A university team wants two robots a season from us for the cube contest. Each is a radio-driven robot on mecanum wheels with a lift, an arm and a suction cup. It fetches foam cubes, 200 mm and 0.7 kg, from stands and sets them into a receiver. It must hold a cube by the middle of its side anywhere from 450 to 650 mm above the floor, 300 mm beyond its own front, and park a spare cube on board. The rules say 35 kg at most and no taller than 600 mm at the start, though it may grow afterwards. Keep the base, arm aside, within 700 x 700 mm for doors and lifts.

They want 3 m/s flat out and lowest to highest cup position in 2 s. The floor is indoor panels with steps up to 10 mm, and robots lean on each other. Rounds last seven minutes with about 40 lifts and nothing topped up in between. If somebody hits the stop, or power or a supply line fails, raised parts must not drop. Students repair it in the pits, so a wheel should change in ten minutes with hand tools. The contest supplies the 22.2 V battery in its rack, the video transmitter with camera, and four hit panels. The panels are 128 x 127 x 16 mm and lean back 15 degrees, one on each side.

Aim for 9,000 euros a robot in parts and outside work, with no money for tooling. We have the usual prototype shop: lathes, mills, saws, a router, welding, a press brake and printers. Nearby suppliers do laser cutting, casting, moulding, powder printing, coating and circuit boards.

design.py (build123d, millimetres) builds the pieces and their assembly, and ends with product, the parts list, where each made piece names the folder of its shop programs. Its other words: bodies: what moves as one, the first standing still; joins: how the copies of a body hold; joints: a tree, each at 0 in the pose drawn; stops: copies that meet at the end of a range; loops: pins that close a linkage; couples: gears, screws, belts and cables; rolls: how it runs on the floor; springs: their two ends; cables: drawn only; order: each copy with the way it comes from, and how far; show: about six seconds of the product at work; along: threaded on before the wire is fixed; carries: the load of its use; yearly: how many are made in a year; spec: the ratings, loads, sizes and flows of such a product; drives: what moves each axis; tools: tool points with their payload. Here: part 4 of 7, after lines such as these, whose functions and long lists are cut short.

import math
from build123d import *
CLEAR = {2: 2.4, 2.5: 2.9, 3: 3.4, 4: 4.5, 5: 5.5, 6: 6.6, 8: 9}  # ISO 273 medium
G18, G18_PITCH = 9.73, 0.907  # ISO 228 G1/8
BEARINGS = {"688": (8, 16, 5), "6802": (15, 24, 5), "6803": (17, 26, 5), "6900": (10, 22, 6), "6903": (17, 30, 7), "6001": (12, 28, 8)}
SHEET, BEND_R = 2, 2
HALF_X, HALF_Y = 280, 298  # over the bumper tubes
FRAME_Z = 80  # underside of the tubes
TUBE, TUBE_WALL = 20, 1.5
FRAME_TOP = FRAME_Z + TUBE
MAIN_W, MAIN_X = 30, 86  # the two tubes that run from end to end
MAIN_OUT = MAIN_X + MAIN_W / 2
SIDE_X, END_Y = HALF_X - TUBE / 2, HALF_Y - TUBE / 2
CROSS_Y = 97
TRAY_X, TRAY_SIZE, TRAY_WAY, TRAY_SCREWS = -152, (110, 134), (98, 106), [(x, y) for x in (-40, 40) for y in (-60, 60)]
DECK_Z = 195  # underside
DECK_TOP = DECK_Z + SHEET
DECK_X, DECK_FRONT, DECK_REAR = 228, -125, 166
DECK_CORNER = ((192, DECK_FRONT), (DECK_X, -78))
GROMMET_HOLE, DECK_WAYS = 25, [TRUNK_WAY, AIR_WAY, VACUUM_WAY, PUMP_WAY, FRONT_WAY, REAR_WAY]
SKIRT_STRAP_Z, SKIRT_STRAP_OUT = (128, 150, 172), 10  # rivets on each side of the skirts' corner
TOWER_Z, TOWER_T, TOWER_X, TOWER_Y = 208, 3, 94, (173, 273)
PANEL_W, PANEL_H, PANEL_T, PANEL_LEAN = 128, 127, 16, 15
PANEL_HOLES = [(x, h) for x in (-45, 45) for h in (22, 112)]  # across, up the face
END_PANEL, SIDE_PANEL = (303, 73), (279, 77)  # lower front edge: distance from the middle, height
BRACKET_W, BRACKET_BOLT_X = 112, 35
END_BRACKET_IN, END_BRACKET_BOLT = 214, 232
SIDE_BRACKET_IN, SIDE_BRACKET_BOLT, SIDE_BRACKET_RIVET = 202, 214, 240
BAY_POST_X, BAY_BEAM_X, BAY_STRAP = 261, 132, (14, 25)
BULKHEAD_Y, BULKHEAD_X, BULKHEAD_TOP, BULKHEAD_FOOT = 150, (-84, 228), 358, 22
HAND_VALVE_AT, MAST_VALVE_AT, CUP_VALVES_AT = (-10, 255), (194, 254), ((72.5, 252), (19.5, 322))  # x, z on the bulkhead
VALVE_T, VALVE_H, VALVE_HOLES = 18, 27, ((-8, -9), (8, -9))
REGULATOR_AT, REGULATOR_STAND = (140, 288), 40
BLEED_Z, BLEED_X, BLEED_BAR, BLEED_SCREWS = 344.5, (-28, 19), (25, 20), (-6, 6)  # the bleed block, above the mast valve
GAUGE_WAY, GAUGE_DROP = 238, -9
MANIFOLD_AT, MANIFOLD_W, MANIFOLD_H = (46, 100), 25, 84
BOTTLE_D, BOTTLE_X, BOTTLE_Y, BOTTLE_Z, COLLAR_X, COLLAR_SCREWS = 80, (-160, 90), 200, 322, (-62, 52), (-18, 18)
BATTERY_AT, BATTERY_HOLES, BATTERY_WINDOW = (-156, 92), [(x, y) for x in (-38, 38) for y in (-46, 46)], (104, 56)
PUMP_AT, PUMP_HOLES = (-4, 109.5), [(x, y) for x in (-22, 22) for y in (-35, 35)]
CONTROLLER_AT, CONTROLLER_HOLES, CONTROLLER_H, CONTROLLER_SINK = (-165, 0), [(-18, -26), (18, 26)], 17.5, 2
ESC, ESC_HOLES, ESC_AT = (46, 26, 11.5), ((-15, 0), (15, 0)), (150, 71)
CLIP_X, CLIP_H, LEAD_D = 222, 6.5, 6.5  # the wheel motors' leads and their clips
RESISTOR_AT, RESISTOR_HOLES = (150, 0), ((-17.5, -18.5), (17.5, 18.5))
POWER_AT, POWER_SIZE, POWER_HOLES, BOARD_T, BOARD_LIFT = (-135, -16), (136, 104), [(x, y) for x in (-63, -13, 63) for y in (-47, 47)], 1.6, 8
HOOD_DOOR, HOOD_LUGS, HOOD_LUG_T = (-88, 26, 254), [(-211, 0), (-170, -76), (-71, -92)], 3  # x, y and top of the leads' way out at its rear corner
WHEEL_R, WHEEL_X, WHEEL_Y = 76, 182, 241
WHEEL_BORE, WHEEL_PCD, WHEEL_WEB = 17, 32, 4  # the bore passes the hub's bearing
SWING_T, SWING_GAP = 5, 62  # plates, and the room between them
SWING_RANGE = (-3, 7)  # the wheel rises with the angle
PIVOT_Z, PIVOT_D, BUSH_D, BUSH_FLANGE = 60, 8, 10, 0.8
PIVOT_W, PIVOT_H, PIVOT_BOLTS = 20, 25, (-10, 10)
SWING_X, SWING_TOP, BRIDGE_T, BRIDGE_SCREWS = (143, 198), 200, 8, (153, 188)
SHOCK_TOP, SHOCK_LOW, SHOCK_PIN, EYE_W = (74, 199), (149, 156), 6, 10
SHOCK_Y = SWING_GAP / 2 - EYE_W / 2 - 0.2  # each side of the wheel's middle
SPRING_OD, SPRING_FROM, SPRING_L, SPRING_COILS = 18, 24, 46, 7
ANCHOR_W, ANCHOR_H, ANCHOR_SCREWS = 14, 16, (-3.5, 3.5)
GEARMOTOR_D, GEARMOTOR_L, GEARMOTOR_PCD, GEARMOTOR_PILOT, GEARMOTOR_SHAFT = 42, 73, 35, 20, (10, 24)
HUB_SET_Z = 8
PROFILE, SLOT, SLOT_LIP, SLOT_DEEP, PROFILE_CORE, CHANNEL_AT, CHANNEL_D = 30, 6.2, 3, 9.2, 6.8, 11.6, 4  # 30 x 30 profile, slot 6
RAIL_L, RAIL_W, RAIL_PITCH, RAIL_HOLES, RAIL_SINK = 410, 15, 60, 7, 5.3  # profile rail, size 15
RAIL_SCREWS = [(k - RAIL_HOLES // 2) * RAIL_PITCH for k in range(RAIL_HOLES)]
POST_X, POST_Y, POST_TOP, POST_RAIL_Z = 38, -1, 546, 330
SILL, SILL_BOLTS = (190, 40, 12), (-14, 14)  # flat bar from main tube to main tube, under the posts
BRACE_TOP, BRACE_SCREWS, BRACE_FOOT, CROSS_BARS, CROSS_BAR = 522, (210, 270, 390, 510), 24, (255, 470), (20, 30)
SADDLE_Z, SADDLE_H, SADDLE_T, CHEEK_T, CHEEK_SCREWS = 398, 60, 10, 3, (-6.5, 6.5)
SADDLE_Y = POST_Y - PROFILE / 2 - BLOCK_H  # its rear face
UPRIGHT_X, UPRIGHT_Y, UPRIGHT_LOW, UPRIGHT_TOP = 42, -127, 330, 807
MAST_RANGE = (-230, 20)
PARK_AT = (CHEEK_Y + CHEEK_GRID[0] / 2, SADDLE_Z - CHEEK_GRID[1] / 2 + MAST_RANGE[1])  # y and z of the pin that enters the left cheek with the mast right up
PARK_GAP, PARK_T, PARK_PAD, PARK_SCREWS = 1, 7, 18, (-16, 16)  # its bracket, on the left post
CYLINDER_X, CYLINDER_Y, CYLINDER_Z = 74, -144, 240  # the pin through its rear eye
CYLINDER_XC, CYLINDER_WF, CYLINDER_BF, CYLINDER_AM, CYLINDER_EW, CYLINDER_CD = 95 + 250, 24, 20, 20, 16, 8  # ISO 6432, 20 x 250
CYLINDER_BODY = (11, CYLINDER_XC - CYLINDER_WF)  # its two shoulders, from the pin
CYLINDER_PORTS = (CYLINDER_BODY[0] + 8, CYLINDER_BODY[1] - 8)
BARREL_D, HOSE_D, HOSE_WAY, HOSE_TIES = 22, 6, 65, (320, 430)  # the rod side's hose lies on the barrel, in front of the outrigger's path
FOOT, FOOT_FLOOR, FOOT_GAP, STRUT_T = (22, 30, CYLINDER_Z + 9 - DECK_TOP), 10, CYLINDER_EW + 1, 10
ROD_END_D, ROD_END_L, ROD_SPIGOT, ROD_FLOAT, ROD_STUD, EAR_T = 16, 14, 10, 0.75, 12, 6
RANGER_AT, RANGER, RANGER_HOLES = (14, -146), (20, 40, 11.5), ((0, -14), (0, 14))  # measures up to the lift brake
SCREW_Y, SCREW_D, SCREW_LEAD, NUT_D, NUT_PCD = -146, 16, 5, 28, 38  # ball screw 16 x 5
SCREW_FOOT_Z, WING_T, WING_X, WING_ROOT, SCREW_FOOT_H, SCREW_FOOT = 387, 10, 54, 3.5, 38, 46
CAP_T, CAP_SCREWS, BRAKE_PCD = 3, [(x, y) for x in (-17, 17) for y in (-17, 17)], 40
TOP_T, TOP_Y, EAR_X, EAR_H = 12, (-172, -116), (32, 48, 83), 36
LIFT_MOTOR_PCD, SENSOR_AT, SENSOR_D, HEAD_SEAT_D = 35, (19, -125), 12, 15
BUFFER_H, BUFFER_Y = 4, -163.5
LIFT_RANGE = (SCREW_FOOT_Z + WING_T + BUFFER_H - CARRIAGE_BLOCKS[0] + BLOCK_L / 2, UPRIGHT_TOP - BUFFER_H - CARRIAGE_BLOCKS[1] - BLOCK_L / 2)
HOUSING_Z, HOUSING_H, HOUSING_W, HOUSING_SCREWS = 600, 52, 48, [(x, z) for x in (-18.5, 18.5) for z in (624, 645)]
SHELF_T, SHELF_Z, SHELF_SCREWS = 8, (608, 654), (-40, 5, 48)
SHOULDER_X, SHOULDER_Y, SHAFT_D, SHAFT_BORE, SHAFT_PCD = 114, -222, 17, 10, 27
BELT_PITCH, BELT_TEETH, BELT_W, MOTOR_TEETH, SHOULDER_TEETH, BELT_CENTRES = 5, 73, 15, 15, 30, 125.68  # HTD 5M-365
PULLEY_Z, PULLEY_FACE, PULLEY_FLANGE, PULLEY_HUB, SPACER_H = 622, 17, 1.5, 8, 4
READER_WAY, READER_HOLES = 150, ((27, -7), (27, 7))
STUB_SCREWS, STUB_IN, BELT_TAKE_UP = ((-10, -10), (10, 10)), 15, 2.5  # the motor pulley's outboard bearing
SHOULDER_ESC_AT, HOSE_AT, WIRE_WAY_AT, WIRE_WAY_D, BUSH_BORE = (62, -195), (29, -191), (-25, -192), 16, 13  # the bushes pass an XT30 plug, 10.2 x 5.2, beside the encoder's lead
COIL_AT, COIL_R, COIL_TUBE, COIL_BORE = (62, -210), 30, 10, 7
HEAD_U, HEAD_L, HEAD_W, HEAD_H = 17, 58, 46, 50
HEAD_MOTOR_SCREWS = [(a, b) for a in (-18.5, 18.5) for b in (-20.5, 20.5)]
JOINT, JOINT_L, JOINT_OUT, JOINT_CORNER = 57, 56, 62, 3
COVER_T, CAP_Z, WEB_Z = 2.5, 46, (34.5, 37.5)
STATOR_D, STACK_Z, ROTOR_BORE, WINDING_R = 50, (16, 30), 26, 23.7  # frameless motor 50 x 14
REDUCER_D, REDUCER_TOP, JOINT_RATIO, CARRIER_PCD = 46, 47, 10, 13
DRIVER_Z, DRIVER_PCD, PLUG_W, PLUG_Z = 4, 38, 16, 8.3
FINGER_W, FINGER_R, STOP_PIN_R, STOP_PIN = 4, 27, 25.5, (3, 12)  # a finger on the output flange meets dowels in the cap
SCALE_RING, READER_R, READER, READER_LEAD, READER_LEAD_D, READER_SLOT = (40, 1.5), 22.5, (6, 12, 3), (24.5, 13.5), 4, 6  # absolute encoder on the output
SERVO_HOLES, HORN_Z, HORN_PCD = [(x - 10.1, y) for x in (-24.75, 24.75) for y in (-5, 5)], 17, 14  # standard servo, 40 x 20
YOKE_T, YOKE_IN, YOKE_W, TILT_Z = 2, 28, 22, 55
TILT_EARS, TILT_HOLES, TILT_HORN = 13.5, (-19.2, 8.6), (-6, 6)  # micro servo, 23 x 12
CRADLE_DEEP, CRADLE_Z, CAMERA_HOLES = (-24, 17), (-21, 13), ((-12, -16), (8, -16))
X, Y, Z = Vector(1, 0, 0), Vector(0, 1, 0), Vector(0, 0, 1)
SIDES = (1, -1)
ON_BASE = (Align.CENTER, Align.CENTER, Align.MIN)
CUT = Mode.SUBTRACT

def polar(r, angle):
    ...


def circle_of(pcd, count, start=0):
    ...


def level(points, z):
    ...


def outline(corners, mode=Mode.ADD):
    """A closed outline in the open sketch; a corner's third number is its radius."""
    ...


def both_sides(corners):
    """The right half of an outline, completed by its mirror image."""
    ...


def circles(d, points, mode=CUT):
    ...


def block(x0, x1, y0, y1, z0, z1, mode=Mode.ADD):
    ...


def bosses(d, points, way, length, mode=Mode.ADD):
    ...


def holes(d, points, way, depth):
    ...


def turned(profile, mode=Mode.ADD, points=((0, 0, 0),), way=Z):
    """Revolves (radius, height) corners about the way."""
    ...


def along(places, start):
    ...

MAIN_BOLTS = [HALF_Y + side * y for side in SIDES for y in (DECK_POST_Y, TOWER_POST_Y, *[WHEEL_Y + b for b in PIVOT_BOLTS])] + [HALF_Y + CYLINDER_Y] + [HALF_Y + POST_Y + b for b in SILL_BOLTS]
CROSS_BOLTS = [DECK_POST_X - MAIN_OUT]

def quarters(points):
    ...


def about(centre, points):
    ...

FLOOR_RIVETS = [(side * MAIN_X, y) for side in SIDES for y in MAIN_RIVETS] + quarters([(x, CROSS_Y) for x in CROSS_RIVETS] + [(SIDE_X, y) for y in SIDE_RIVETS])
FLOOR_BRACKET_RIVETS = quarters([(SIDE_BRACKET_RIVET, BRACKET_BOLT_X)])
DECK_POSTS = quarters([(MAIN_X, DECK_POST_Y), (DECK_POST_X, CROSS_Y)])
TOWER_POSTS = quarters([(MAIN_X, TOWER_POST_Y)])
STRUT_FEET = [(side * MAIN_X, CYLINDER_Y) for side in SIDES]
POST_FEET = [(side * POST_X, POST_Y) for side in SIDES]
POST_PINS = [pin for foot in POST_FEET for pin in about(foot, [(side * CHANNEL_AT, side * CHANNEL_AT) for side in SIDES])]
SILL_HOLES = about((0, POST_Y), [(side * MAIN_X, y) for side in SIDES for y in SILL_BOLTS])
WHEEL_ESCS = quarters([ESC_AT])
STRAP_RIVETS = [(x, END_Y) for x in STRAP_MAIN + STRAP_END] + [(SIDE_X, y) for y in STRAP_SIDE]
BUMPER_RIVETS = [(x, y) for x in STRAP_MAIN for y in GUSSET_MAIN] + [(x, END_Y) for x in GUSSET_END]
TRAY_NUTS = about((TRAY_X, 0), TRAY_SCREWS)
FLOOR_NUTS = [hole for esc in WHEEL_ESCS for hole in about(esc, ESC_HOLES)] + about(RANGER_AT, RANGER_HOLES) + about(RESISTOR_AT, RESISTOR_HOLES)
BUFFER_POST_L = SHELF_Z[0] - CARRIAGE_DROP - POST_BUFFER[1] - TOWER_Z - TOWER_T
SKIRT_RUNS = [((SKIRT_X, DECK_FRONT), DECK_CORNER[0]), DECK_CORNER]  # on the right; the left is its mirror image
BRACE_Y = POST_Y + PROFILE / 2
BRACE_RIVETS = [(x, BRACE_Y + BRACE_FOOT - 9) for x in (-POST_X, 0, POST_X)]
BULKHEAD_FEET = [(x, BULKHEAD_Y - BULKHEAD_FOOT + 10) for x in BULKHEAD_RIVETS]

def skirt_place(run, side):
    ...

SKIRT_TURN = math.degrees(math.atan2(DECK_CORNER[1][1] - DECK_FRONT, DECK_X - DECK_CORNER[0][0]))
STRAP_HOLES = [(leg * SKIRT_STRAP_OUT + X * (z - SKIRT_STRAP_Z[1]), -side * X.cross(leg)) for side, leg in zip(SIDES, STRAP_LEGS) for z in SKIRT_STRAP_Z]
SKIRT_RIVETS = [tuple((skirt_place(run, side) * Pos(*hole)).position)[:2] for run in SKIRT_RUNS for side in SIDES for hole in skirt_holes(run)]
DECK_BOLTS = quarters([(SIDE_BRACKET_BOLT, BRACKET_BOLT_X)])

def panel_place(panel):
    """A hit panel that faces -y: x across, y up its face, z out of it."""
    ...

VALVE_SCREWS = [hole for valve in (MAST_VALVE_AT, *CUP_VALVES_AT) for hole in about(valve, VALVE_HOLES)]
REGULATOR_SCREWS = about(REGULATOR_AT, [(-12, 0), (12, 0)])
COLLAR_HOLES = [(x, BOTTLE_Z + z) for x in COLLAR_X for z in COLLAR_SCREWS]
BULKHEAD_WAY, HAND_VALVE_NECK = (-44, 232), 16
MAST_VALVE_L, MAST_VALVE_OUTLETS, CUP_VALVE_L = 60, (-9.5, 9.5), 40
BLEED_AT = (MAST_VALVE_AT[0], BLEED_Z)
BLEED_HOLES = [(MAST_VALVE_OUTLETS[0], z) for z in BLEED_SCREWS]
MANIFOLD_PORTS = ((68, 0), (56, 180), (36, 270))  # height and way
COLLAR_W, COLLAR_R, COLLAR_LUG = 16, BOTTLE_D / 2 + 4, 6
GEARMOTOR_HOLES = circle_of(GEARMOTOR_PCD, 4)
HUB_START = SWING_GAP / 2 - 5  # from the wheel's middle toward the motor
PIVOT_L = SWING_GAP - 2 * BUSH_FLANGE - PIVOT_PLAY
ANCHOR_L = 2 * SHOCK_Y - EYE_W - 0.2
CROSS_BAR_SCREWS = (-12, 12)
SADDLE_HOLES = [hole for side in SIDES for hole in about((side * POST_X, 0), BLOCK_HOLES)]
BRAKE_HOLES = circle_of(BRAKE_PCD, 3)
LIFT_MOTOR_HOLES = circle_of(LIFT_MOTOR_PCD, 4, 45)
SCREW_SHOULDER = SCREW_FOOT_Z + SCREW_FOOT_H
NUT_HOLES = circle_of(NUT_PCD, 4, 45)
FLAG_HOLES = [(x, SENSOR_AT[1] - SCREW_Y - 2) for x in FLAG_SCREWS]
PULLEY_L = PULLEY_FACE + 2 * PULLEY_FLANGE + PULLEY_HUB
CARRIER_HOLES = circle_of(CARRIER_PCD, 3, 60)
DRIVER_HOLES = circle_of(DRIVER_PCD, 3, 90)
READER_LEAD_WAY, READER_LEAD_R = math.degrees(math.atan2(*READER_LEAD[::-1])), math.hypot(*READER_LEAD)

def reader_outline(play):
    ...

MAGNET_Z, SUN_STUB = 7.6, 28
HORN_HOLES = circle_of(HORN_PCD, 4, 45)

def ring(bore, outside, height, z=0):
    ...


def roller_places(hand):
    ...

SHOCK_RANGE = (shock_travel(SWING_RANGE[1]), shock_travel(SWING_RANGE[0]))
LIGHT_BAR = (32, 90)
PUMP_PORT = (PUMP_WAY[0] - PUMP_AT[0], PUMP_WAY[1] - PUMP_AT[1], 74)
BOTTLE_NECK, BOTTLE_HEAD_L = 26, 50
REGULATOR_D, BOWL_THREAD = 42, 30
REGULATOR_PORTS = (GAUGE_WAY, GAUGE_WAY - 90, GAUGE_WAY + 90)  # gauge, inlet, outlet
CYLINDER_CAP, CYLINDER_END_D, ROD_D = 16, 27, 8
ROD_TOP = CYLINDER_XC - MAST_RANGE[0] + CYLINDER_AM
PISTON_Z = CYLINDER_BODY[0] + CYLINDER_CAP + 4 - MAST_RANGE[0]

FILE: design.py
def make_cylinder_barrel():
    """From the pin of its rear eye, which lies along y; the ports face x."""
    r, rear, top = CYLINDER_END_D / 2, CYLINDER_BODY[0], CYLINDER_BODY[1] - CYLINDER_CAP
    low, high = PISTON_Z + MAST_RANGE[0], PISTON_Z + 20 + MAST_RANGE[1]
    with BuildPart() as barrel:
        turned([(0, -9), (9, -9), (11, -7), (11, rear), (r, rear), (r, rear + CYLINDER_CAP), (BARREL_D / 2, rear + CYLINDER_CAP), (BARREL_D / 2, top), (4.05, top), (4.05, high), (10, high), (10, low), (0, low)])
        for y in (-r - CYLINDER_EW / 2, CYLINDER_EW / 2):
            block(-r, r, y, y + r, -9, rear, CUT)
        holes(CYLINDER_CD + 0.02, [(0, -r, 0)], Y, 2 * r)
        holes(G18, [(r, 0, CYLINDER_PORTS[0])], -X, 7)
    return barrel.part


def make_cylinder_head():
    r, shoulder = CYLINDER_END_D / 2, CYLINDER_BODY[1]
    with BuildPart() as head:
        turned([(4.05, shoulder - CYLINDER_CAP), (r, shoulder - CYLINDER_CAP), (r, shoulder), (11, shoulder), (11, shoulder + CYLINDER_BF), (4.05, shoulder + CYLINDER_BF)])
        holes(G18, [(r, 0, CYLINDER_PORTS[1])], -X, 7)
    return head.part


def make_cylinder_rod():
    with BuildPart() as rod:
        turned([(0, PISTON_Z), (9.95, PISTON_Z), (9.95, PISTON_Z + 20), (ROD_D / 2, PISTON_Z + 20), (ROD_D / 2, ROD_TOP - 0.8), (ROD_D / 2 - 0.8, ROD_TOP), (0, ROD_TOP)])
        for x in (-4.5, 3.5):  # flats for the spanner
            block(x, x + 1, -4, 4, ROD_TOP - CYLINDER_AM - 4, ROD_TOP - CYLINDER_AM, CUT)
    return rod.part


SCREW_THREAD_L = UPRIGHT_TOP - SCREW_SHOULDER
BRAKE_L, LIFT_MOTOR_L = 29, 35


def make_ball_screw():
    """From the shoulder of its fixed end."""
    r, top = SCREW_D / 2, SCREW_THREAD_L
    grooves = [corner for z in range(5, top - 12, SCREW_LEAD) for corner in ((r, z), (r - 1.1, z + 1.5), (r, z + 3))]
    with BuildPart() as screw:
        turned([(0, -52), (4, -52), (4, -26), (6, -26), (6, 0), (r, 0), *grooves, (r, top - 3), (6.5, top - 3), (6.5, top), (5, top), (5, top + 7), (4, top + 7), (4, top + 28), (0, top + 28)])
        for z0, z1 in ((-52, -36), (top + 12, top + 28)):
            block(3.5, 5, -4, 4, z0, z1, CUT)
    return screw.part


def make_ball_nut():
    """The upper face of its flange lies on z = 0."""
    with BuildPart() as part:
        with BuildSketch():
            Circle(24)
            Rectangle(48, 40, mode=Mode.INTERSECT)
            circles(CLEAR[5], NUT_HOLES)
        extrude(amount=-10)
        Cylinder(NUT_D / 2 - 0.01, 40, align=ON_BASE)
        holes(SCREW_D + 0.1, [(0, 0, -10)], Z, 50)
    return part.part


def d_bore_sleeve(outside, z0, z1):
    with BuildPart() as sleeve:
        with BuildSketch(Plane.XY.offset(z0)):
            Circle(outside / 2)
            Circle(4.01, mode=CUT)
            with Locations((3.51, 0)):
                Rectangle(2, 6, align=(Align.MIN, Align.CENTER))
        extrude(amount=z1 - z0)
    return sleeve.part


def make_lift_motor():
    with BuildPart() as case:
        turned([(7.6, 0), (22, 0), (22, 12), (24, 15), (24, 26), (12, LIFT_MOTOR_L, 8), (0, LIFT_MOTOR_L), (0, 20), (7.6, 20)])
        holes(3, level(LIFT_MOTOR_HOLES, 0), Z, 6)
    return case.part


def make_lift_rotor():
    return d_bore_sleeve(15, 1, 19.9)


def make_brake():
    with BuildPart() as brake:
        turned([(7, 0), (23, 0), (23, 3), (20.5, 3), (20.5, 7), (23, 7), (23, BRAKE_L), (7, BRAKE_L), (7, 7.1), (17.1, 7.1), (17.1, 2.9), (7, 2.9)])
        holes(3.2, level(BRAKE_HOLES, 0), Z, BRAKE_L)
    return brake.part


def make_brake_disc():
    with BuildPart() as disc:
        add(d_bore_sleeve(13, 1, 12))
        add(ring(12, 34, 4, 3))
    return disc.part


def make_home_sensor():
    with BuildPart() as sensor:
        bosses(SENSOR_D, [(0, 0, 0)], Z, 50)
    return sensor.part


def pulley(teeth, bore, hub):
    """Flanges and teeth from z = 0, the hub above them."""
    tip = teeth * BELT_PITCH / (2 * math.pi) - 0.57
    with BuildSketch() as groove:
        outline([(0.3, 1.7), (-2.16, 1.52, 1.4), (-2.16, -1.52, 1.4), (0.3, -1.7)])
    with BuildPart() as part:
        with BuildSketch(Plane.XY.offset(PULLEY_FLANGE)):
            Circle(tip)
            with PolarLocations(tip, teeth, 180 / teeth):
                add(groove.sketch, mode=CUT)
        extrude(amount=PULLEY_FACE)
        bosses(2 * tip + 4.4, [(0, 0, 0), (0, 0, PULLEY_FLANGE + PULLEY_FACE)], Z, PULLEY_FLANGE)
        bosses(hub, [(0, 0, PULLEY_L)], -Z, PULLEY_HUB)
        holes(bore + 0.02, [(0, 0, 0)], Z, PULLEY_L)
        holes(4, [(hub / 2, 0, PULLEY_L - PULLEY_HUB / 2)], -X, hub / 2)
    return part.part


MOTOR_HUB, SHOULDER_HUB = 18, 33


def make_motor_pulley():
    r = GEARMOTOR_SHAFT[0] / 2
    with BuildPart() as part:
        add(pulley(MOTOR_TEETH, 2 * r, MOTOR_HUB))
        block(r - 0.49, r + 0.1, -2.4, 2.4, STUB_IN, PULLEY_L)  # the flat of its D-bore, on which the stub stops
        holes(4, [(0, 0, PULLEY_L - PULLEY_HUB / 2)], X, MOTOR_HUB)
    return part.part


def make_shoulder_pulley():
    z = PULLEY_L - PULLEY_HUB / 2
    with BuildPart() as part:
        add(pulley(SHOULDER_TEETH, SHAFT_D, SHOULDER_HUB))
        holes(4, [(0, 0, z)], -X, SHOULDER_HUB)
        for side in SIDES:
            holes(7.4, [(side * (SHOULDER_HUB / 2 - 0.5), 0, z)], side * X, 2)
    return part.part


def make_belt():
    """From the shoulder's axis toward -x."""
    radii = [teeth * BELT_PITCH / (2 * math.pi) for teeth in (SHOULDER_TEETH, MOTOR_TEETH)]
    lean = math.degrees(math.asin((radii[0] - radii[1]) / BELT_CENTRES))
    with BuildPart() as belt:
        with BuildSketch():
            for offset, mode in ((1.17, Mode.ADD), (-0.57, CUT)):
                (ax, ay), (bx, by) = [polar(r + offset, 90 + lean) for r in radii]
                with BuildLine():
                    ThreePointArc((ax, ay), (radii[0] + offset, 0), (ax, -ay))
                    Line((ax, -ay), (bx - BELT_CENTRES, -by))
                    ThreePointArc((bx - BELT_CENTRES, -by), (-BELT_CENTRES - radii[1] - offset, 0), (bx - BELT_CENTRES, by))
                    Line((bx - BELT_CENTRES, by), (ax, ay))
                make_face(mode=mode)
        extrude(amount=BELT_W / 2, both=True)
    return belt.part


def make_encoder_ring():
    height = PULLEY_Z - SHELF_Z[0] - SHELF_T
    with BuildPart() as part:
        turned([(SHAFT_D / 2 + 0.01, 0), (10.5, 0), (10.5, 1), (20, 1), (20, height), (SHAFT_D / 2 + 0.01, height)])
    return part.part


def make_encoder_reader():
    with BuildPart() as reader:
        block(20.5, 33, -11, 11, 0, 5.4)
        holes(3, level(READER_HOLES, 0), Z, 5.4)
    return reader.part


# ================================================================ Bought units: joints and camera
def make_stator():
    return ring(35, STATOR_D, STACK_Z[1] - STACK_Z[0], STACK_Z[0])


WINDING_PCD = 40.8


def make_windings():
    with BuildPart() as windings:
        with Locations((0, 0, STACK_Z[0] - 2), (0, 0, STACK_Z[1] + 2)), PolarLocations(WINDING_PCD / 2, 18):
            Box(5, 5.6, 4)
    return windings.part


def make_rotor():
    return ring(ROTOR_BORE, 33.8, STACK_Z[1] - STACK_Z[0], STACK_Z[0])


def make_ring_gear():
    r = REDUCER_D / 2
    with BuildPart() as gear:
        turned([(20.25, WEB_Z[1]), (r, WEB_Z[1]), (r, REDUCER_TOP), (15.5, REDUCER_TOP), (15.5, REDUCER_TOP - 2), (20.25, REDUCER_TOP - 2)])
    return gear.part


def make_planet_carrier():
    with BuildPart() as carrier:
        turned([(3, 43), (17, 43), (17, 44.7), (12.5, 44.7), (12.5, REDUCER_TOP), (3, REDUCER_TOP)])
        bosses(17.6, level(circle_of(22.5, 3), 43), -Z, 4.4)
        holes(3, level(CARRIER_HOLES, REDUCER_TOP), -Z, 4)
    return carrier.part


def make_sun_gear():
    with BuildPart() as sun:
        turned([(0, SUN_STUB), (2.01, SUN_STUB), (2.01, WEB_Z[1]), (5, WEB_Z[1]), (5, 38.3), (2.25, 38.3), (2.25, 43), (0, 43)])
    return sun.part


PHASE_SOCKET, READER_SOCKET_R = (17.5, 295), 21  # radius of each one's mouth


def make_joint_driver():
    top = DRIVER_Z + BOARD_T
    with BuildPart() as board:
        bosses(47, [(0, 0, DRIVER_Z)], Z, BOARD_T)
        with Locations((0, 0, top)):
            Box(5, 5, 1, align=ON_BASE)  # encoder chip
            with Locations((-4, -13)):
                Box(9, 9, 1.4, align=ON_BASE)  # controller
            with PolarLocations(PHASE_SOCKET[0] + 2.5, 1, PHASE_SOCKET[1]):
                Box(5, 8, 4.5, align=ON_BASE)  # keyed socket for the phases
            with PolarLocations(READER_SOCKET_R - 2, 1, READER_LEAD_WAY):
                Box(4, 6, 2, align=ON_BASE)  # socket for the output encoder
            with Locations((0, 11)), GridLocations(4.6, 1, 6, 1):
                Box(3.3, 3.3, 1, align=ON_BASE)  # bridge
        for side in SIDES:  # keyed sockets for supply and bus
            block(side * 19 - 4, side * 19 + 4, -5.5, 5.5, top, 11)
            block(side * 20 - 3, side * 20 + 3, -4.5, 4.5, PLUG_Z - 1.8, PLUG_Z + 1.8, CUT)
        holes(2.7, level(DRIVER_HOLES, DRIVER_Z), Z, BOARD_T)
    return board.part


def make_output_reader():
    with BuildPart() as reader:
        extrude(reader_outline(0), amount=-READER[2])
    return reader.part


def make_stop_pin():
    r, length = STOP_PIN[0] / 2, STOP_PIN[1]
    with BuildPart() as pin:
        turned([(0, 0), (r - 0.2, 0), (r, 0.6), (r, length - 0.3), (r - 0.2, length), (0, length)])
    return pin.part


PLUG_END = 38


def make_joint_plug():
    with BuildPart() as plug:
        block(17, 23, -4.51, 4.51, -1.81, 1.81)
        block(23, PLUG_END, -6.5, 6.5, -2.7, 2.7)
    return plug.part


def make_plug_glue():
    """A bead of hot-melt that locks a plug to the housing's face; it peels off for service."""
    with BuildPart() as bead:
        with BuildSketch(Plane.YZ.offset(JOINT / 2)):
            RectangleRounded(PLUG_W + 3.6, 10.6, 4)
        extrude(amount=6)
        fillet(bead.edges().group_by(Axis.X)[-1], 2)
        add(make_joint_plug(), mode=CUT)
    return bead.part


HEAD_MOTOR_L, HEAD_MOTOR_FLANGE = 53, 4


def make_cup_motor():
    with BuildPart() as motor:
        with BuildSketch():
            RectangleRounded(HEAD_W, HEAD_H, 2)
            circles(CLEAR[3], HEAD_MOTOR_SCREWS)
        extrude(amount=-HEAD_MOTOR_FLANGE)
        turned([(0, -HEAD_MOTOR_L), (24.3, -HEAD_MOTOR_L, 2), (24.3, 7 - HEAD_MOTOR_L), (23.5, 7 - HEAD_MOTOR_L), (23.5, 8 - HEAD_MOTOR_L), (24.3, 8 - HEAD_MOTOR_L), (24.3, -14), (22, -12), (22, -HEAD_MOTOR_FLANGE), (0, -HEAD_MOTOR_FLANGE)])
        bosses(BEARINGS["6802"][1] - 0.05, [(0, 0, 0)], Z, 1.5)
        holes(6.1, [(0, 0, 1.5)], -Z, 14)
    return motor.part


def make_pan_servo():
    """The underside of its ears lies on z = 0."""
    with BuildPart() as case:
        block(-30.3, 10.1, -10, 10, -26.7, 10)
        fillet(case.edges().filter_by(Axis.Z), 2)
        with BuildSketch(Plane.XZ):
            outline([(-30.3, 5), (-23, 10), (-30.3, 10)])
            outline([(10.1, 6), (10.1, 10), (6.6, 10)])
        extrude(amount=10, both=True, mode=CUT)
        block(-37.35, 17.15, -9, 9, 0, 2.5)
        bosses(13, [(0, 0, 10)], Z, 1.6)
        bosses(10, [(-11, 0, 10)], Z, 1.6)
        block(-30.3, 10.1, -10, 10, -22, -5, CUT)
        holes(3.4, level(SERVO_HOLES, 0), Z, 2.5)
        holes(6, [(0, 0, 11.6)], -Z, 6)
    return case.part


def make_pan_servo_middle():
    with BuildPart() as middle:
        block(-30.3, 10.1, -10, 10, -22, -5)
        fillet(middle.edges().filter_by(Axis.Z), 2)
    return middle.part


def make_pan_horn():
    with BuildPart() as horn:
        turned([(0, 5.7), (2.95, 5.7), (2.95, 11.8), (4.5, 11.8), (4.5, HORN_Z - 3), (10, HORN_Z - 3), (10, HORN_Z), (0, HORN_Z)])
        holes(3, level(HORN_HOLES, HORN_Z), -Z, 3)
    return horn.part


def make_tilt_servo():
    with BuildPart() as case:
        block(-16.7, 6.1, -6.1, 6.1, -15.9, 6.8)
        block(-21.45, 10.85, -6.1, 6.1, 0, 2.5)
        bosses(11.6, [(0, 0, 6.8)], Z, 4)
        holes(2.3, level(along(TILT_HOLES, 0), 0), Z, 2.5)
        holes(4.9, [(0, 0, 10.8)], -Z, 5)
    return case.part


def make_tilt_horn():
    top = YOKE_IN - TILT_EARS
    with BuildPart() as horn:
        bosses(4.8, [(0, 0, 5.9)], Z, top - 5.9)
        with BuildSketch(Plane.XY.offset(top)):
            SlotOverall(16, 6, rotation=90)
            circles(2, [(0, y) for y in TILT_HORN])
        extrude(amount=-3)
    return horn.part


def make_camera():
    """Stands on z = 0 and looks along x."""
    with BuildPart() as camera:
        with BuildSketch(Plane.YZ.offset(-42)):
            outline(both_sides([(24, 0, 3), (24, 31, 2), (22, 36, 1.5), (16, 36, 1.5), (15, 32)]))
        extrude(amount=62)
        with BuildSketch(Plane.YZ.offset(20)), Locations((0, 15.5)):
            RectangleRounded(34, 23, 3)
        extrude(amount=-4, mode=CUT)
        turned([(0, 0), (8, 0), (8, 3), (5.5, 3), (5, 2), (0, 2.6)], points=[(16, 0, 15.5)], way=X)
        holes(3, level(CAMERA_HOLES, 0), Z, 6)
    return camera.part


# ================================================================ Assembly
PLACES, BODIES, JOINS = {}, {"frame": []}, []
JOINTS, STOPS, LOOPS, COUPLES, SPRINGS, DRIVES = [], [], [], [], [], []
HERE = Location()


def at(point, z=Z, x=None):
    return Plane(point, x_dir=x, z_dir=z).location


def numbers(vector):
    return [round(value, 4) for value in Vector(vector)]


class Bench:
    """Where one group is built: it notes each copy's place, its body and the way that it comes from."""

    def __init__(self, body, place=HERE):
        self.body, self.place, self.steps = body, place, []

    def point(self, *point):
        return numbers((self.place * Pos(*point)).position)

    def way(self, way):
        return numbers((self.place * Pos(Vector(way))).position - self.place.position)

    def unit(self, parts, way=Z, travel=150):
        """One step; a part is (piece, place) or (piece, place, body)."""
        names = []
        for piece, place, *body in parts:
            PLACES.setdefault(piece, []).append(self.place * place)
            names.append(f"{piece}-{len(PLACES[piece])}")
            BODIES.setdefault(body[0] if body else self.body, []).append(names[-1])
        self.steps.append({"put": names, "from": self.way(way), "travel": travel})
        return names

    def put(self, piece, place=HERE, way=Z, travel=150, body=None):
        return self.unit([(piece, place, body or self.body)], way, travel)[0]

    def each(self, piece, places, way=Z, travel=150, body=None):
        return self.unit([(piece, place, body or self.body) for place in places], way, travel)

    def fasten(self, piece, points, way=Z, travel=40, body=None):
        """Screws, nuts and rivets that bear at these points and come from that way."""
        return self.each(piece, [at(point, way) for point in points], way, travel, body)

    def bolt(self, screw, points, way, grip, body=None):
        self.fasten(screw, points, way, grip + 20, body)
        self.fasten("Lock nut M4", [Vector(point) - Vector(way) * grip for point in points], -Vector(way), 12, body)

    def clinch(self, sheet, points, way, d=4):
        for name in self.fasten(f"Clinch nut M{d}", points, way, 10):
            join(name, sheet, "press")

    def rings(self, size, place, way, inner):
        return self.unit([(f"Bearing {size} outer", place), (f"Bearing {size} inner", place, inner)], way, 60)

    def bearing(self, size, place, way, inner, housing, shaft=None, held="press"):
        rings = self.rings(size, place, way, inner)
        join(rings[0], housing, held)
        if shaft:
            join(rings[1], shaft, "press")
        return rings[1]

    def fit(self, name, group, way=Z, travel=200, path=()):
        move = {"path": [self.way(leg) for leg in path]} if path else {"from": self.way(way), "travel": travel}
        self.steps += [{"group": name, "steps": group.steps}, {"put": ["@" + name], **move}]

    def joint(self, name, on, moves, point, axis, limits=None, kind="hinge", **more):
        JOINTS.append({"name": name, "type": kind, "on": on, "moves": moves, "at": self.point(*point), "axis": self.way(axis), **({"range": list(limits)} if limits else {}), **more})


def join(a, b, how):
    JOINS.append([a, b, how])


def bonded(names):
    for name in names[1:]:
        join(name, names[0], "glue")


def locked(names, on):
    for name in names:
        join(name, on, "glue")


def drive(joint, by, rated, peak, speed, **more):
    DRIVES.append({"joint": joint, "by": list(by), "rated": rated, "peak": peak, "speed": speed, **more})


robot = Bench("frame")
CORNERS = {"front right": (1, -1), "front left": (-1, -1), "rear right": (1, 1), "rear left": (-1, 1)}
FLOOR_Z = FRAME_Z - SHEET
RIVET_Z, RIVETER = FRAME_Z + TUBE / 2, 100  # and the length of a riveter's nose
BRACKETS = [("End bracket", END_PANEL, turn, END_BRACKET_BOLT, TOWER_Z) for turn in (0, 180)] + [("Side bracket", SIDE_PANEL, turn, SIDE_BRACKET_BOLT, DECK_Z) for turn in (90, -90)]


def sleeved_tube(piece, place, bolts):
    bench = Bench("frame", place)
    tube = bench.put(piece)
    for sleeve in bench.each("Frame sleeve", [Pos(s, 0, 0) for s in bolts], -Z, 30):
        join(sleeve, tube, "glue")
    robot.fit(f"{tube.lower()} with sleeves", bench)


def post_strap(z):
    front = CROSS_Y - TUBE / 2
    robot.put("Post strap", at((BAY_POST_X, front, z), -Y, X), -Y, 40)
    robot.fasten("Tube rivet", [(x, front - SHEET, height) for x, height in about((BAY_POST_X, z), quarters([(BAY_STRAP[0] / 2, BAY_STRAP[1] / 2)]))], -Y, RIVETER)


def build_frame():
    floor = robot.put("Floor", Pos(0, 0, FLOOR_Z))
    robot.clinch(floor, level(FLOOR_NUTS, FLOOR_Z), -Z, 3)
    robot.clinch(floor, level(TRAY_NUTS, FRAME_Z), Z)
    for side in SIDES:
        sleeved_tube("Main tube", at((side * MAIN_X, -HALF_Y, FRAME_Z), x=Y), MAIN_BOLTS)
        for piece, y in (("Front cross tube", -CROSS_Y), ("Rear cross tube", CROSS_Y)):
            sleeved_tube(piece, at((side * MAIN_OUT, y, FRAME_Z), x=side * X), CROSS_BOLTS)
    robot.each("Front side tube", [at((side * SIDE_X, TUBE / 2 - CROSS_Y, FRAME_Z), x=-Y) for side in SIDES])
    robot.each("Rear side tube", [at((side * SIDE_X, CROSS_Y + TUBE / 2, FRAME_Z), x=Y) for side in SIDES])
    robot.fasten("Tube rivet", level(FLOOR_RIVETS, FLOOR_Z), -Z)
    robot.put("Front post", at((BAY_POST_X, CROSS_Y - TUBE / 2, FRAME_TOP), Y, Z))  # riveted now, before the side bracket stands in the riveter's way
    post_strap(RIVET_Z + BAY_STRAP[1] / 2)
    robot.put("Mast sill", Pos(0, 0, FLOOR_Z), -Z)
    robot.fasten("Cap screw M4x35", level(SILL_HOLES, FRAME_TOP), travel=60)
    for piece, panel, turn, bolt, top in BRACKETS:
        bracket, face = Bench("frame", Rot(0, 0, turn)), panel_place(panel)
        sheet = bracket.put(piece)
        bracket.clinch(sheet, [(face * Pos(x, y, -PANEL_T - SHEET)).position for x, y in PANEL_HOLES], -Plane(face).z_dir)
        bracket.clinch(sheet, [(side * BRACKET_BOLT_X, -bolt, top - SHEET) for side in SIDES], -Z)
        robot.fit(f"{sheet.lower()} with nuts", bracket, bracket.way(-Y) if panel == END_PANEL else Z)
    robot.fasten("Sheet rivet", level(FLOOR_BRACKET_RIVETS, FLOOR_Z), -Z)


def build_bumpers():
    robot.put("Bumper tube", Pos(MAIN_OUT, -END_Y, FRAME_Z), -Y)
    for sx, sy in list(CORNERS.values())[1:]:
        robot.put("End tube", at((sx * MAIN_OUT, sy * END_Y, FRAME_Z), x=sx * X), sy * Y)
    for sx, sy in CORNERS.values():
        robot.put("Corner strap", at((sx * HALF_X, sy * HALF_Y, FRAME_Z - SHEET / 2), sx * sy * Z, sx * X), sy * Y)
        robot.put("Bumper gusset", at((0, 0, FRAME_TOP + SHEET / 2), sx * sy * Z, sx * X))
    robot.fasten("Tube rivet", level(quarters(STRAP_RIVETS), FLOOR_Z), -Z)
    robot.fasten("Tube rivet", level(quarters(BUMPER_RIVETS), FRAME_TOP + SHEET))


def gearmotor(bench, case, flat, way, turns):
    head, _, shaft = bench.unit([("Gearmotor head", case), ("Gearmotor can", case), ("Gearmotor shaft", flat, turns)], way)
    return head, shaft

def build_wheel(corner, sx, sy):
    swing, wheel, out = f"{corner} swing", f"{corner} wheel", sy * Y
    module = Bench(swing)

    def spot(x, y, z):
        return Vector(sx * x, sy * (WHEEL_Y + y), z)

    def plate(bench, piece, side):
        name = bench.put(piece, at(spot(MAIN_X, side * (SWING_GAP + SWING_T) / 2, PIVOT_Z), -sx * Y, sx * X))
        join(bench.put("Pivot bush", at(spot(MAIN_X, side * SWING_GAP / 2, PIVOT_Z), side * out), -side * out, 30), name, "press")
        return name

    face = SWING_GAP / 2 + SWING_T
    plate(module, "Inner swing plate", -1)
    motor = at(spot(WHEEL_X, -face, WHEEL_R), out, Z)
    drive(wheel, gearmotor(module, at(motor.position, out, sx * X), motor, -out, wheel), 3, 4.5, 2800)
    module.fasten("Cap screw M4x12", [(motor * Pos(x, y, SWING_T)).position for x, y in GEARMOTOR_HOLES], out)
    axle = Bench(swing)  # the hub stands on the anvil while its bearing is pressed on, so no force reaches the gearmotor
    hub = axle.put("Wheel hub", at(spot(WHEEL_X, -HUB_START, WHEEL_R), out, Z), out, body=wheel)
    outer_race, inner_race = axle.rings("688", at(spot(WHEEL_X, SWING_GAP / 2, WHEEL_R), out), out, wheel)
    join(inner_race, hub, "press")
    module.fit(f"{corner} hub with bearing", axle, out)
    for way, radius in ((Z, 10.5), (out.cross(Z), 11)):  # on the shaft's flat, and square to it
        locked(module.fasten("Set screw M5x6", [spot(WHEEL_X, HUB_SET_Z - HUB_START, WHEEL_R) + radius * way], way, body=wheel), hub)
    middle, hand = at(spot(WHEEL_X, 0, WHEEL_R), out, Z), "Right" if sx == sy else "Left"
    rollers = [(f"{hand} roller", middle * place, f"{corner} roller {k + 1}") for k, place in enumerate(roller_places(sx * sy))]
    tyre = module.unit([(f"{hand} wheel", middle, wheel), *rollers], out)[1:]
    module.fasten("Cap screw M4x10", [(middle * Pos(x, y, WHEEL_WEB / 2)).position for x, y in circle_of(WHEEL_PCD, 4, 45)], out, body=wheel)
    bridge_z = SWING_TOP - BRIDGE_T / 2
    module.put("Swing bridge", Pos(spot(sum(BRIDGE_SCREWS) / 2, 0, bridge_z)))
    outer = Bench(swing)
    join(outer_race, plate(outer, "Outer swing plate", 1), "glue")  # retaining compound
    module.fit(f"{corner} outer plate", outer, out)
    module.put("Pivot block", Pos(spot(MAIN_X, 0, PIVOT_Z)), -Z, body="frame")
    for side in SIDES:
        module.fasten("Button screw M3x12", [spot(x, side * face, bridge_z) for x in BRIDGE_SCREWS], side * out)
        module.fasten("Pivot screw", [spot(MAIN_X, side * PIVOT_L / 2, PIVOT_Z)], side * out, body="frame")
    robot.fit(f"{corner} wheel module", module, path=[-3 * out, -220 * Z])
    robot.fasten("Cap screw M4x30", [spot(MAIN_X, y, FRAME_TOP) for y in PIVOT_BOLTS])
    robot.joint(swing, "frame", swing, spot(MAIN_X, 0, PIVOT_Z), -sx * Y, SWING_RANGE)
    robot.joint(wheel, swing, wheel, middle.position, Y)  # the controller ramps it at 2.5 m/s2 at most, and holds it to 1.5 m/s with the arm raised
    for _, place, body in rollers:
        robot.joint(body, wheel, body, place.position, Plane(place).z_dir)

    shocks = Bench(swing)
    shocks.put("Shock pin", at(spot(SHOCK_LOW[0], -SWING_GAP / 2, SHOCK_LOW[1]), out))
    shocks.put("Shock anchor", Pos(spot(SHOCK_TOP[0], 0, SHOCK_TOP[1])), body="frame")
    for side, which in zip(SIDES, ("outer", "inner")):
        body, rod = f"{corner} {which} shock", f"{corner} {which} rod"
        top, low = spot(SHOCK_TOP[0], side * SHOCK_Y, SHOCK_TOP[1]), spot(SHOCK_LOW[0], side * SHOCK_Y, SHOCK_LOW[1])
        shock = Bench(body, at(top, low - top, Y.cross(low - top)))
        pair = shock.unit([("Shock body", HERE), ("Shock rod", HERE, rod)])
        spring = shock.put("Shock spring" if sy < 0 else "Rear shock spring", Pos(0, 0, SPRING_FROM), Z, 80)
        join(shock.put("Spring retainer", HERE, -X, 30, rod), pair[1], "snap")
        shock.joint(body, "frame", body, (0, 0, 0), Y)  # swings only as far as the swing frame takes it
        shock.joint(rod, body, rod, (0, 0, 0), Z, SHOCK_RANGE, "slide")
        LOOPS.append({"between": [rod, swing], "at": numbers(low), "axis": [0, 1, 0]})
        SPRINGS.append({"copy": spring, "from": [body, shock.point(0, 0, SPRING_FROM)], "to": [rod, shock.point(0, 0, SPRING_FROM + SPRING_L)]})
        shocks.fit(body, shock, side * out, 40)
        shocks.fasten("Shock screw", [spot(SHOCK_TOP[0], side * ANCHOR_L / 2, SHOCK_TOP[1])], side * out, body="frame")
    STOPS.extend({"joint": swing, "at": angle, "between": pair} for angle in SWING_RANGE)
    robot.fit(f"{corner} shocks", shocks, path=[-10 * sx * X, 120 * Z])
    for side in SIDES:
        robot.fasten("Button screw M3x12", [spot(SHOCK_LOW[0], side * face, SHOCK_LOW[1])], side * out, 20, swing)
    return [wheel, *tyre]


def build_towers():
    robot.each("Tower post", [Pos(x, y, FRAME_TOP) for x, y in TOWER_POSTS])
    robot.fasten("Cap screw M4x30", level(TOWER_POSTS, FLOOR_Z), -Z)
    front = Bench("frame", Pos(0, 0, TOWER_Z))
    front.put("Tower plate")
    front.put("Hose union", Pos(*HOSE_AT, 0), -Z, 40)
    front.fasten("Union nut", [(*HOSE_AT, TOWER_T)])
    front.put("Buffer post", Pos(*COIL_AT, TOWER_T))
    front.fasten("Button screw M6x12", [(*COIL_AT, 0)], -Z)
    front.fasten("Post buffer", [(*COIL_AT, TOWER_T + BUFFER_POST_L)])
    robot.fit("tower plate with union and post", front)
    robot.put("Tower plate", Pos(0, 0, TOWER_Z) * Rot(0, 0, 180))
    top = TOWER_Z + TOWER_T
    robot.fasten("Button screw M4x12", level(TOWER_POSTS, top))
    robot.fasten("Cap screw M3x12", level(quarters([(SHOCK_TOP[0], WHEEL_Y + y) for y in ANCHOR_SCREWS]), top))
    robot.fasten("Button screw M4x8", level(quarters([(BRACKET_BOLT_X, END_BRACKET_BOLT)]), top))
    for _, panel, turn, *_ in BRACKETS:
        place = Rot(0, 0, turn) * panel_place(panel)
        out = Plane(place).z_dir
        bonded(robot.unit([("Hit panel", place), *[("Light bar", place * Pos(side * (PANEL_W / 2 - 3), sum(LIGHT_BAR) / 2, 0)) for side in SIDES]], out))
        robot.fasten("Cap screw M4x18", [(place * Pos(x, y, -4)).position for x, y in PANEL_HOLES], out)


def speed_controller(bench, place, screw="Cap screw M3x16"):
    way = Plane(place).z_dir
    bench.put("Speed controller", place, way)
    bench.fasten(screw, [(place * Pos(x, y, ESC[2])).position for x, y in ESC_HOLES], way)


def build_electrics():
    for x, y in WHEEL_ESCS:
        speed_controller(robot, Pos(x, y, FRAME_Z))
    for clip, (sx, sy) in zip(robot.each("Cable clip", [Pos(sx * CLIP_X, sy * CROSS_Y, FRAME_TOP) for sx, sy in CORNERS.values()]), CORNERS.values()):
        join(clip, f"{'Front' if sy < 0 else 'Rear'} cross tube-{1 if sx > 0 else 2}", "glue")
    robot.put("Mast sensor", Pos(*RANGER_AT, FRAME_Z))
    robot.fasten("Cap screw M3x16", level(about(RANGER_AT, RANGER_HOLES), FRAME_Z + RANGER[2]))
    robot.put("Brake resistor", Pos(*RESISTOR_AT, FRAME_Z))
    robot.fasten("Button screw M3x8", level(about(RESISTOR_AT, RESISTOR_HOLES), FRAME_Z + 3.5))
    robot.put("Vacuum pump", Pos(*PUMP_AT, FRAME_Z))
    robot.fasten("Push-in fitting", [Vector(*PUMP_AT, FRAME_Z) + PUMP_PORT])
    robot.fasten("Button screw M4x8", level(about(PUMP_AT, PUMP_HOLES), FLOOR_Z), -Z)


def build_tray():
    control, screws = Bench("frame", Pos(0, 0, FLOOR_Z)), about(CONTROLLER_AT, CONTROLLER_HOLES)
    control.clinch(control.put("Controller tray", Pos(TRAY_X, 0, 0)), level(screws, -SHEET), -Z, 3)
    control.put("Controller", Pos(*CONTROLLER_AT, 0))
    control.fasten("Cap screw M3x20", level(screws, CONTROLLER_H - CONTROLLER_SINK))
    robot.fit("tray with controller", control, -Z, 60)
    robot.fasten("Button screw M4x6", level(TRAY_NUTS, FLOOR_Z - SHEET), -Z)


def elbow(bench, point, out, mouth, piece="Push-in elbow"):
    bench.put(piece, at(point, out, mouth), out, 12)


VALVE_Y = BULKHEAD_Y - VALVE_T / 2
REGULATOR = Vector(REGULATOR_AT[0], BULKHEAD_Y - REGULATOR_STAND, REGULATOR_AT[1])


def build_bulkhead():
    panel, rear = Bench("frame"), BULKHEAD_Y + SHEET
    panel.put("Bulkhead", Pos(0, BULKHEAD_Y, DECK_TOP))
    panel.put("Grommet", at((BULKHEAD_WAY[0], BULKHEAD_Y, BULKHEAD_WAY[1]), -Y), -Y, 20)
    for kind, (x, z), outlets, fitting, (outlet, inlet) in (("Mast", MAST_VALVE_AT, MAST_VALVE_OUTLETS, "Triple elbow", (-Y, polar(1, 244))),
                                                            *[("Cup", place, (0,), "Push-in elbow", (mouth, -Y)) for place, mouth in zip(CUP_VALVES_AT, (-Y, X))]):
        valve, place = Bench("frame"), at((x, BULKHEAD_Y, z), -Y, X)
        name = valve.unit([(f"{kind} valve", place), (f"{kind} valve coil", place)])[0]
        for offset in outlets:
            elbow(valve, (x + offset, VALVE_Y, z + VALVE_H / 2), Z, outlet, fitting)
        elbow(valve, (x, VALVE_Y, z - VALVE_H / 2), -Z, inlet)
        panel.fit(name.lower() + " with fittings", valve, -Y)
    panel.fasten("Cap screw M3x25", [(x, BULKHEAD_Y - VALVE_T, z) for x, z in VALVE_SCREWS], -Y)
    panel.fasten("Lock nut M3", [(x, rear, z) for x, z in VALVE_SCREWS], Y)
    unit = Bench("frame", Pos(REGULATOR))
    body, lock_ring, _ = unit.unit([("Regulator", HERE), ("Regulator ring", HERE), ("Filter bowl", HERE)])
    join(lock_ring, body, "press")  # it comes fitted, and clicks over the knob
    gauge, *ports = [(Vector(*polar(REGULATOR_D / 2, angle), GAUGE_DROP), Vector(*polar(1, angle))) for angle in REGULATOR_PORTS]
    bonded(unit.unit([(piece, at(*gauge, gauge[1].cross(-Z))) for piece in ("Gauge", "Gauge dial")], gauge[1], 30))
    for port, mouth in zip(ports, (Z, -Z)):
        elbow(unit, *port, mouth)
    panel.fit("regulator with gauge", unit, -Y)
    panel.fasten("Button screw M4x8", [(x, rear, z) for x, z in REGULATOR_SCREWS], Y)
    place = at((HAND_VALVE_AT[0], rear, HAND_VALVE_AT[1]), -Y, X)
    valve = panel.put("Hand valve", place, Y)
    panel.fasten("Valve nut", [(HAND_VALVE_AT[0], BULKHEAD_Y, HAND_VALVE_AT[1])], -Y)
    join(panel.put("Valve handle", place, -Y), valve, "press")
    cradle = Bench("frame")
    collars = cradle.each("Bottle collar", [at((x, BOTTLE_Y, BOTTLE_Z), X, Y) for x in COLLAR_X], Y)
    for k, insert in enumerate(cradle.fasten("Insert M4", [(x, rear, z) for x, z in COLLAR_HOLES], -Y)):
        join(insert, collars[k // 2], "press")  # melted in
    neck = BOTTLE_X[1] + BOTTLE_NECK
    bottle, head = cradle.unit([("Air bottle", at((BOTTLE_X[0], BOTTLE_Y, BOTTLE_Z), X)), ("Bottle head", at((neck, BOTTLE_Y, BOTTLE_Z), X, Y))], X, 260)
    bonded([bottle, head])
    cradle.bolt("Cap screw M4x20", [(x, BOTTLE_Y + COLLAR_R + 7, BOTTLE_Z + COLLAR_LUG) for x in COLLAR_X], Z, 2 * COLLAR_LUG)
    for collar in collars:
        join(collar, bottle, "clamp")
    elbow(cradle, (neck + BOTTLE_HEAD_L, BOTTLE_Y, BOTTLE_Z), X, -Z)
    panel.fit("bottle in its collars", cradle, Y)
    panel.fasten("Button screw M4x10", [(x, BULKHEAD_Y, z) for x, z in COLLAR_HOLES], -Y)
    bleed = Bench("frame", Pos(BLEED_AT[0], BULKHEAD_Y, BLEED_Z))
    bleed.put("Bleed block")
    bleed.fasten("Bleed valve", [(x, -BLEED_BAR[0], 0) for x in MAST_VALVE_OUTLETS], -Y)
    bleed.fasten("Push-in fitting", [(BLEED_X[0], -BLEED_BAR[0] / 2, 0)], -X)
    panel.fit("bleed block with its valves", bleed)
    panel.fasten("Button screw M4x8", [(x, rear, z) for x, z in about(BLEED_AT, BLEED_HOLES)], Y, 20)
    elbow(panel, (BLEED_AT[0] + MAST_VALVE_OUTLETS[1], BULKHEAD_Y, BLEED_Z), Y, -Z)
    return panel


def build_deck():
    deck = Bench("frame")
    sheet, spacers = deck.put("Deck", Pos(0, 0, DECK_Z)), about(POWER_AT, POWER_HOLES)
    deck.clinch(sheet, level(about(BATTERY_AT, BATTERY_HOLES), DECK_Z), -Z)
    deck.clinch(sheet, level(spacers + HOOD_LUGS, DECK_Z), -Z, 3)
    deck.each("Grommet", [Pos(x, y, DECK_TOP) for x, y in DECK_WAYS], travel=20)
    deck.each("Deck post", [Pos(x, y, FRAME_TOP) for x, y in DECK_POSTS], -Z)
    deck.fasten("Button screw M4x10", level(DECK_POSTS, DECK_TOP))
    for piece, run in zip(("Front skirt", "Corner skirt"), SKIRT_RUNS):
        deck.each(piece, [skirt_place(run, side) for side in SIDES], -Z)
    deck.fasten("Sheet rivet", level(SKIRT_RIVETS, DECK_TOP))
    for side in SIDES:
        inward = polar(1, 90 + side * SKIRT_TURN / 2)
        corner = at((side * DECK_CORNER[0][0], DECK_FRONT, SKIRT_STRAP_Z[1]), inward, Z)
        deck.put("Skirt strap", corner, -Z)
        for point, way in STRAP_HOLES[::len(SKIRT_STRAP_Z)]:
            hole = Plane(corner * at(point, -way))
            deck.fasten("Sheet rivet", [(hole.origin.X, hole.origin.Y, z) for z in SKIRT_STRAP_Z], hole.z_dir)
    deck.put("Mast brace", Pos(0, BRACE_Y, DECK_TOP))
    deck.each("Cross bar", [Pos(0, BRACE_Y, z) for z in CROSS_BARS], -Y)
    deck.fasten("Button screw M4x10", [(x, BRACE_Y + SHEET, z) for x in CROSS_BAR_SCREWS for z in CROSS_BARS], Y)
    deck.fit("bulkhead with air parts", build_bulkhead())
    deck.fasten("Sheet rivet", level(BRACE_RIVETS + BULKHEAD_FEET, DECK_Z), -Z)
    manifold = Bench("frame", Pos(*MANIFOLD_AT, DECK_TOP))
    manifold.put("Vacuum manifold")
    manifold.fasten("Vacuum sensor", [(0, 0, MANIFOLD_H)])
    for (z, angle), mouth in zip(MANIFOLD_PORTS, (-Z, Z, -X)):
        elbow(manifold, (*polar(MANIFOLD_W / 2, angle), z), Vector(*polar(1, angle)), mouth)
    deck.fit("manifold with fittings", manifold)
    feet = [(side * CYLINDER_X, CYLINDER_Y) for side in SIDES]
    deck.each("Cylinder foot", [Pos(x, y, DECK_TOP) for x, y in feet])
    deck.each("Cylinder strut", [at((side * CYLINDER_X, CYLINDER_Y, DECK_Z), -side * Y, side * X) for side in SIDES], -Z, 30)
    deck.fasten("Cap screw M5x25", level(feet, DECK_TOP + FOOT_FLOOR), travel=80)
    deck.fasten("Button screw M6x12", [(*MANIFOLD_AT, DECK_Z)], -Z)
    robot.fit("deck with its fittings", deck, Z, 140)
    robot.fasten("Cap screw M4x30", level(DECK_POSTS + STRUT_FEET, FLOOR_Z), -Z)
    robot.fasten("Button screw M4x8", level(DECK_BOLTS, DECK_TOP))
    robot.fasten("Board spacer", level(spacers, DECK_TOP))
    robot.put("Power board", Pos(*POWER_AT, DECK_TOP + BOARD_LIFT))
    robot.fasten("Button screw M3x6", level(spacers, DECK_TOP + BOARD_LIFT + BOARD_T))
    join(*robot.unit([(piece, Pos(*BATTERY_AT, DECK_TOP)) for piece in ("Battery rack", "Battery")]), "snap")
    robot.fasten("Button screw M4x10", level(about(BATTERY_AT, BATTERY_HOLES), DECK_TOP + 5), travel=80)


def rail(bench, x, face, z, blocks, body):
    """A rail on the front of a slotted profile, with its nut strip and blocks."""
    bench.put("Nut strip", at((x, face + SLOT_LIP, z), -Y, Z), Z, 450)
    bench.put("Rail", at((x, face, z), -Y, Z), -Y)
    bench.fasten("Cap screw M4x18", [(x, face - RAIL_W + RAIL_SINK, z + s) for s in RAIL_SCREWS], -Y)
    for height in blocks:
        names = bench.unit([(piece, at((x, face, height), -Y, Z), body) for piece in ("Rail block", "Block caps")], Z, 300)
    return names


def build_posts():
    for side in SIDES:
        post, x = Bench("frame"), side * POST_X
        profile = post.put("Mast post", Pos(x, POST_Y, FRAME_Z))
        for pin in post.each("Spring pin", [Pos(*pin, FRAME_Z - 10) for pin in POST_PINS if side * pin[0] > 0], -Z, 30):
            join(pin, profile, "press")
        post.each("Slot nut", [at((x, BRACE_Y - SLOT_LIP, z), Y, -Z) for z in BRACE_SCREWS], Z, 360)
        if side < 0:
            post.each("Slot nut", [at((x - PROFILE / 2 + SLOT_LIP, POST_Y, PARK_AT[1] + z), -X, -Z) for z in PARK_SCREWS], Z, 180)
        rail(post, x, POST_Y - PROFILE / 2, POST_RAIL_Z, [SADDLE_Z], "mast")
        robot.fit(f"post {side:+d}", post, Z, 480)
    robot.fasten("Button screw M8x30", level(POST_FEET, FLOOR_Z - SILL[2]), -Z)
    robot.fasten("Button screw M4x10", [(side * POST_X, BRACE_Y + SHEET, z) for side in SIDES for z in BRACE_SCREWS], Y, 20)
    robot.put("Lead bracket", Pos(POST_X, POST_Y, POST_TOP))
    robot.fasten("Button screw M8x20", [(POST_X, POST_Y, POST_TOP + SHEET)])
    robot.put("Saddle", at((0, SADDLE_Y, SADDLE_Z), -Y, X), -Y, body="mast")
    robot.fasten("Cap screw M4x14", [(x, SADDLE_Y - SADDLE_T, SADDLE_Z + z) for x, z in SADDLE_HOLES], -Y, body="mast")
    for side in SIDES:
        cylinder = Bench("frame", at((side * CYLINDER_X, CYLINDER_Y, CYLINDER_Z), x=side * X))
        barrel, _, rod = cylinder.unit([("Cylinder barrel", HERE), ("Cylinder head", HERE), ("Cylinder rod", HERE, "mast")])
        for z in CYLINDER_PORTS:  # set to 250 mm/s and locked; they meter the mast with a hose off, too
            elbow(cylinder, (CYLINDER_END_D / 2, 0, z), X, -Z, "Port throttle")
        collar = UPRIGHT_TOP + EAR_H - EAR_T - CYLINDER_Z
        cylinder.fasten("Rod jam nut", [(0, 0, collar - ROD_END_L - 4)], body="mast")
        cylinder.put("Rod end", Pos(0, 0, collar), Z, 40, "mast")  # both are set to one height with the pistons home
        robot.fit(f"cylinder {side:+d}", cylinder, Z, 60)
    robot.fasten("Cylinder pin", [(side * CYLINDER_X, CYLINDER_Y - FOOT[1] / 2, CYLINDER_Z) for side in SIDES], Y, 50)
    robot.fasten("Lock nut M6", [(side * CYLINDER_X, CYLINDER_Y - FOOT[1] / 2, CYLINDER_Z) for side in SIDES], -Y, 20)
    robot.joint("mast", "frame", "mast", (0, SADDLE_Y, SADDLE_Z), Z, MAST_RANGE, "slide")
    STOPS.extend({"joint": "mast", "at": end, "between": [barrel, rod]} for end in MAST_RANGE)
    drive("mast", (barrel, rod), 260, 377, 250)


def build_screw():
    lift = Bench("mast", Pos(0, SCREW_Y, 0))
    screw, ball_nut = lift.unit([("Ball screw", Pos(0, 0, SCREW_SHOULDER), "lift screw"), ("Ball nut", Pos(0, 0, HOUSING_Z), "carriage")])
    lift.put("Nut housing", Pos(0, 0, HOUSING_Z), Z, 260, "carriage")
    lift.fasten("Cap screw M5x20", level(NUT_HOLES, HOUSING_Z - 10), -Z, body="carriage")
    lift.put("Home flag", Pos(0, 0, HOUSING_Z + HOUSING_H), Y, 40, "carriage")
    lift.fasten("Button screw M3x8", level(FLAG_HOLES, HOUSING_Z + HOUSING_H + SHEET), body="carriage")
    foot, width = Bench("mast", lift.place), BEARINGS["6001"][2]
    housing = foot.put("Screw foot", Pos(0, 0, SCREW_FOOT_Z))
    for k in (2, 1):
        foot.bearing("6001", Pos(0, 0, SCREW_SHOULDER - k * width), Z, "lift screw", housing)
    foot.put("Bearing cap", Pos(0, 0, SCREW_SHOULDER))
    foot.fasten("Button screw M3x8", level(CAP_SCREWS, SCREW_SHOULDER + CAP_T))
    for buffer in foot.each("Buffer", [at((side * UPRIGHT_X, BUFFER_Y - SCREW_Y, SCREW_FOOT_Z + WING_T), -Z) for side in SIDES]):
        join(buffer, housing, "glue")
    lift.fit("foot with bearings", foot, -Z, 80)
    locked(lift.fasten("Screw lock nut", [(0, 0, SCREW_SHOULDER - 2 * width)], -Z, 60, "lift screw"), screw)
    brake = at((0, 0, SCREW_FOOT_Z), -Z, X)
    lift.unit([("Brake", brake), ("Brake disc", brake, "lift screw")], -Z)
    locked(lift.fasten("Cap screw M3x35", level(BRAKE_HOLES, SCREW_FOOT_Z - BRAKE_L), -Z), housing)
    lift.joint("lift", "mast", "carriage", (0, 0, HOUSING_Z), Z, LIFT_RANGE, "slide")
    lift.joint("lift screw", "mast", "lift screw", (0, 0, SCREW_SHOULDER), Z)
    COUPLES.append({"follows": "lift screw", "drive": "lift", "ratio": -360 / SCREW_LEAD, "between": [screw, ball_nut], "unit": True})
    return lift
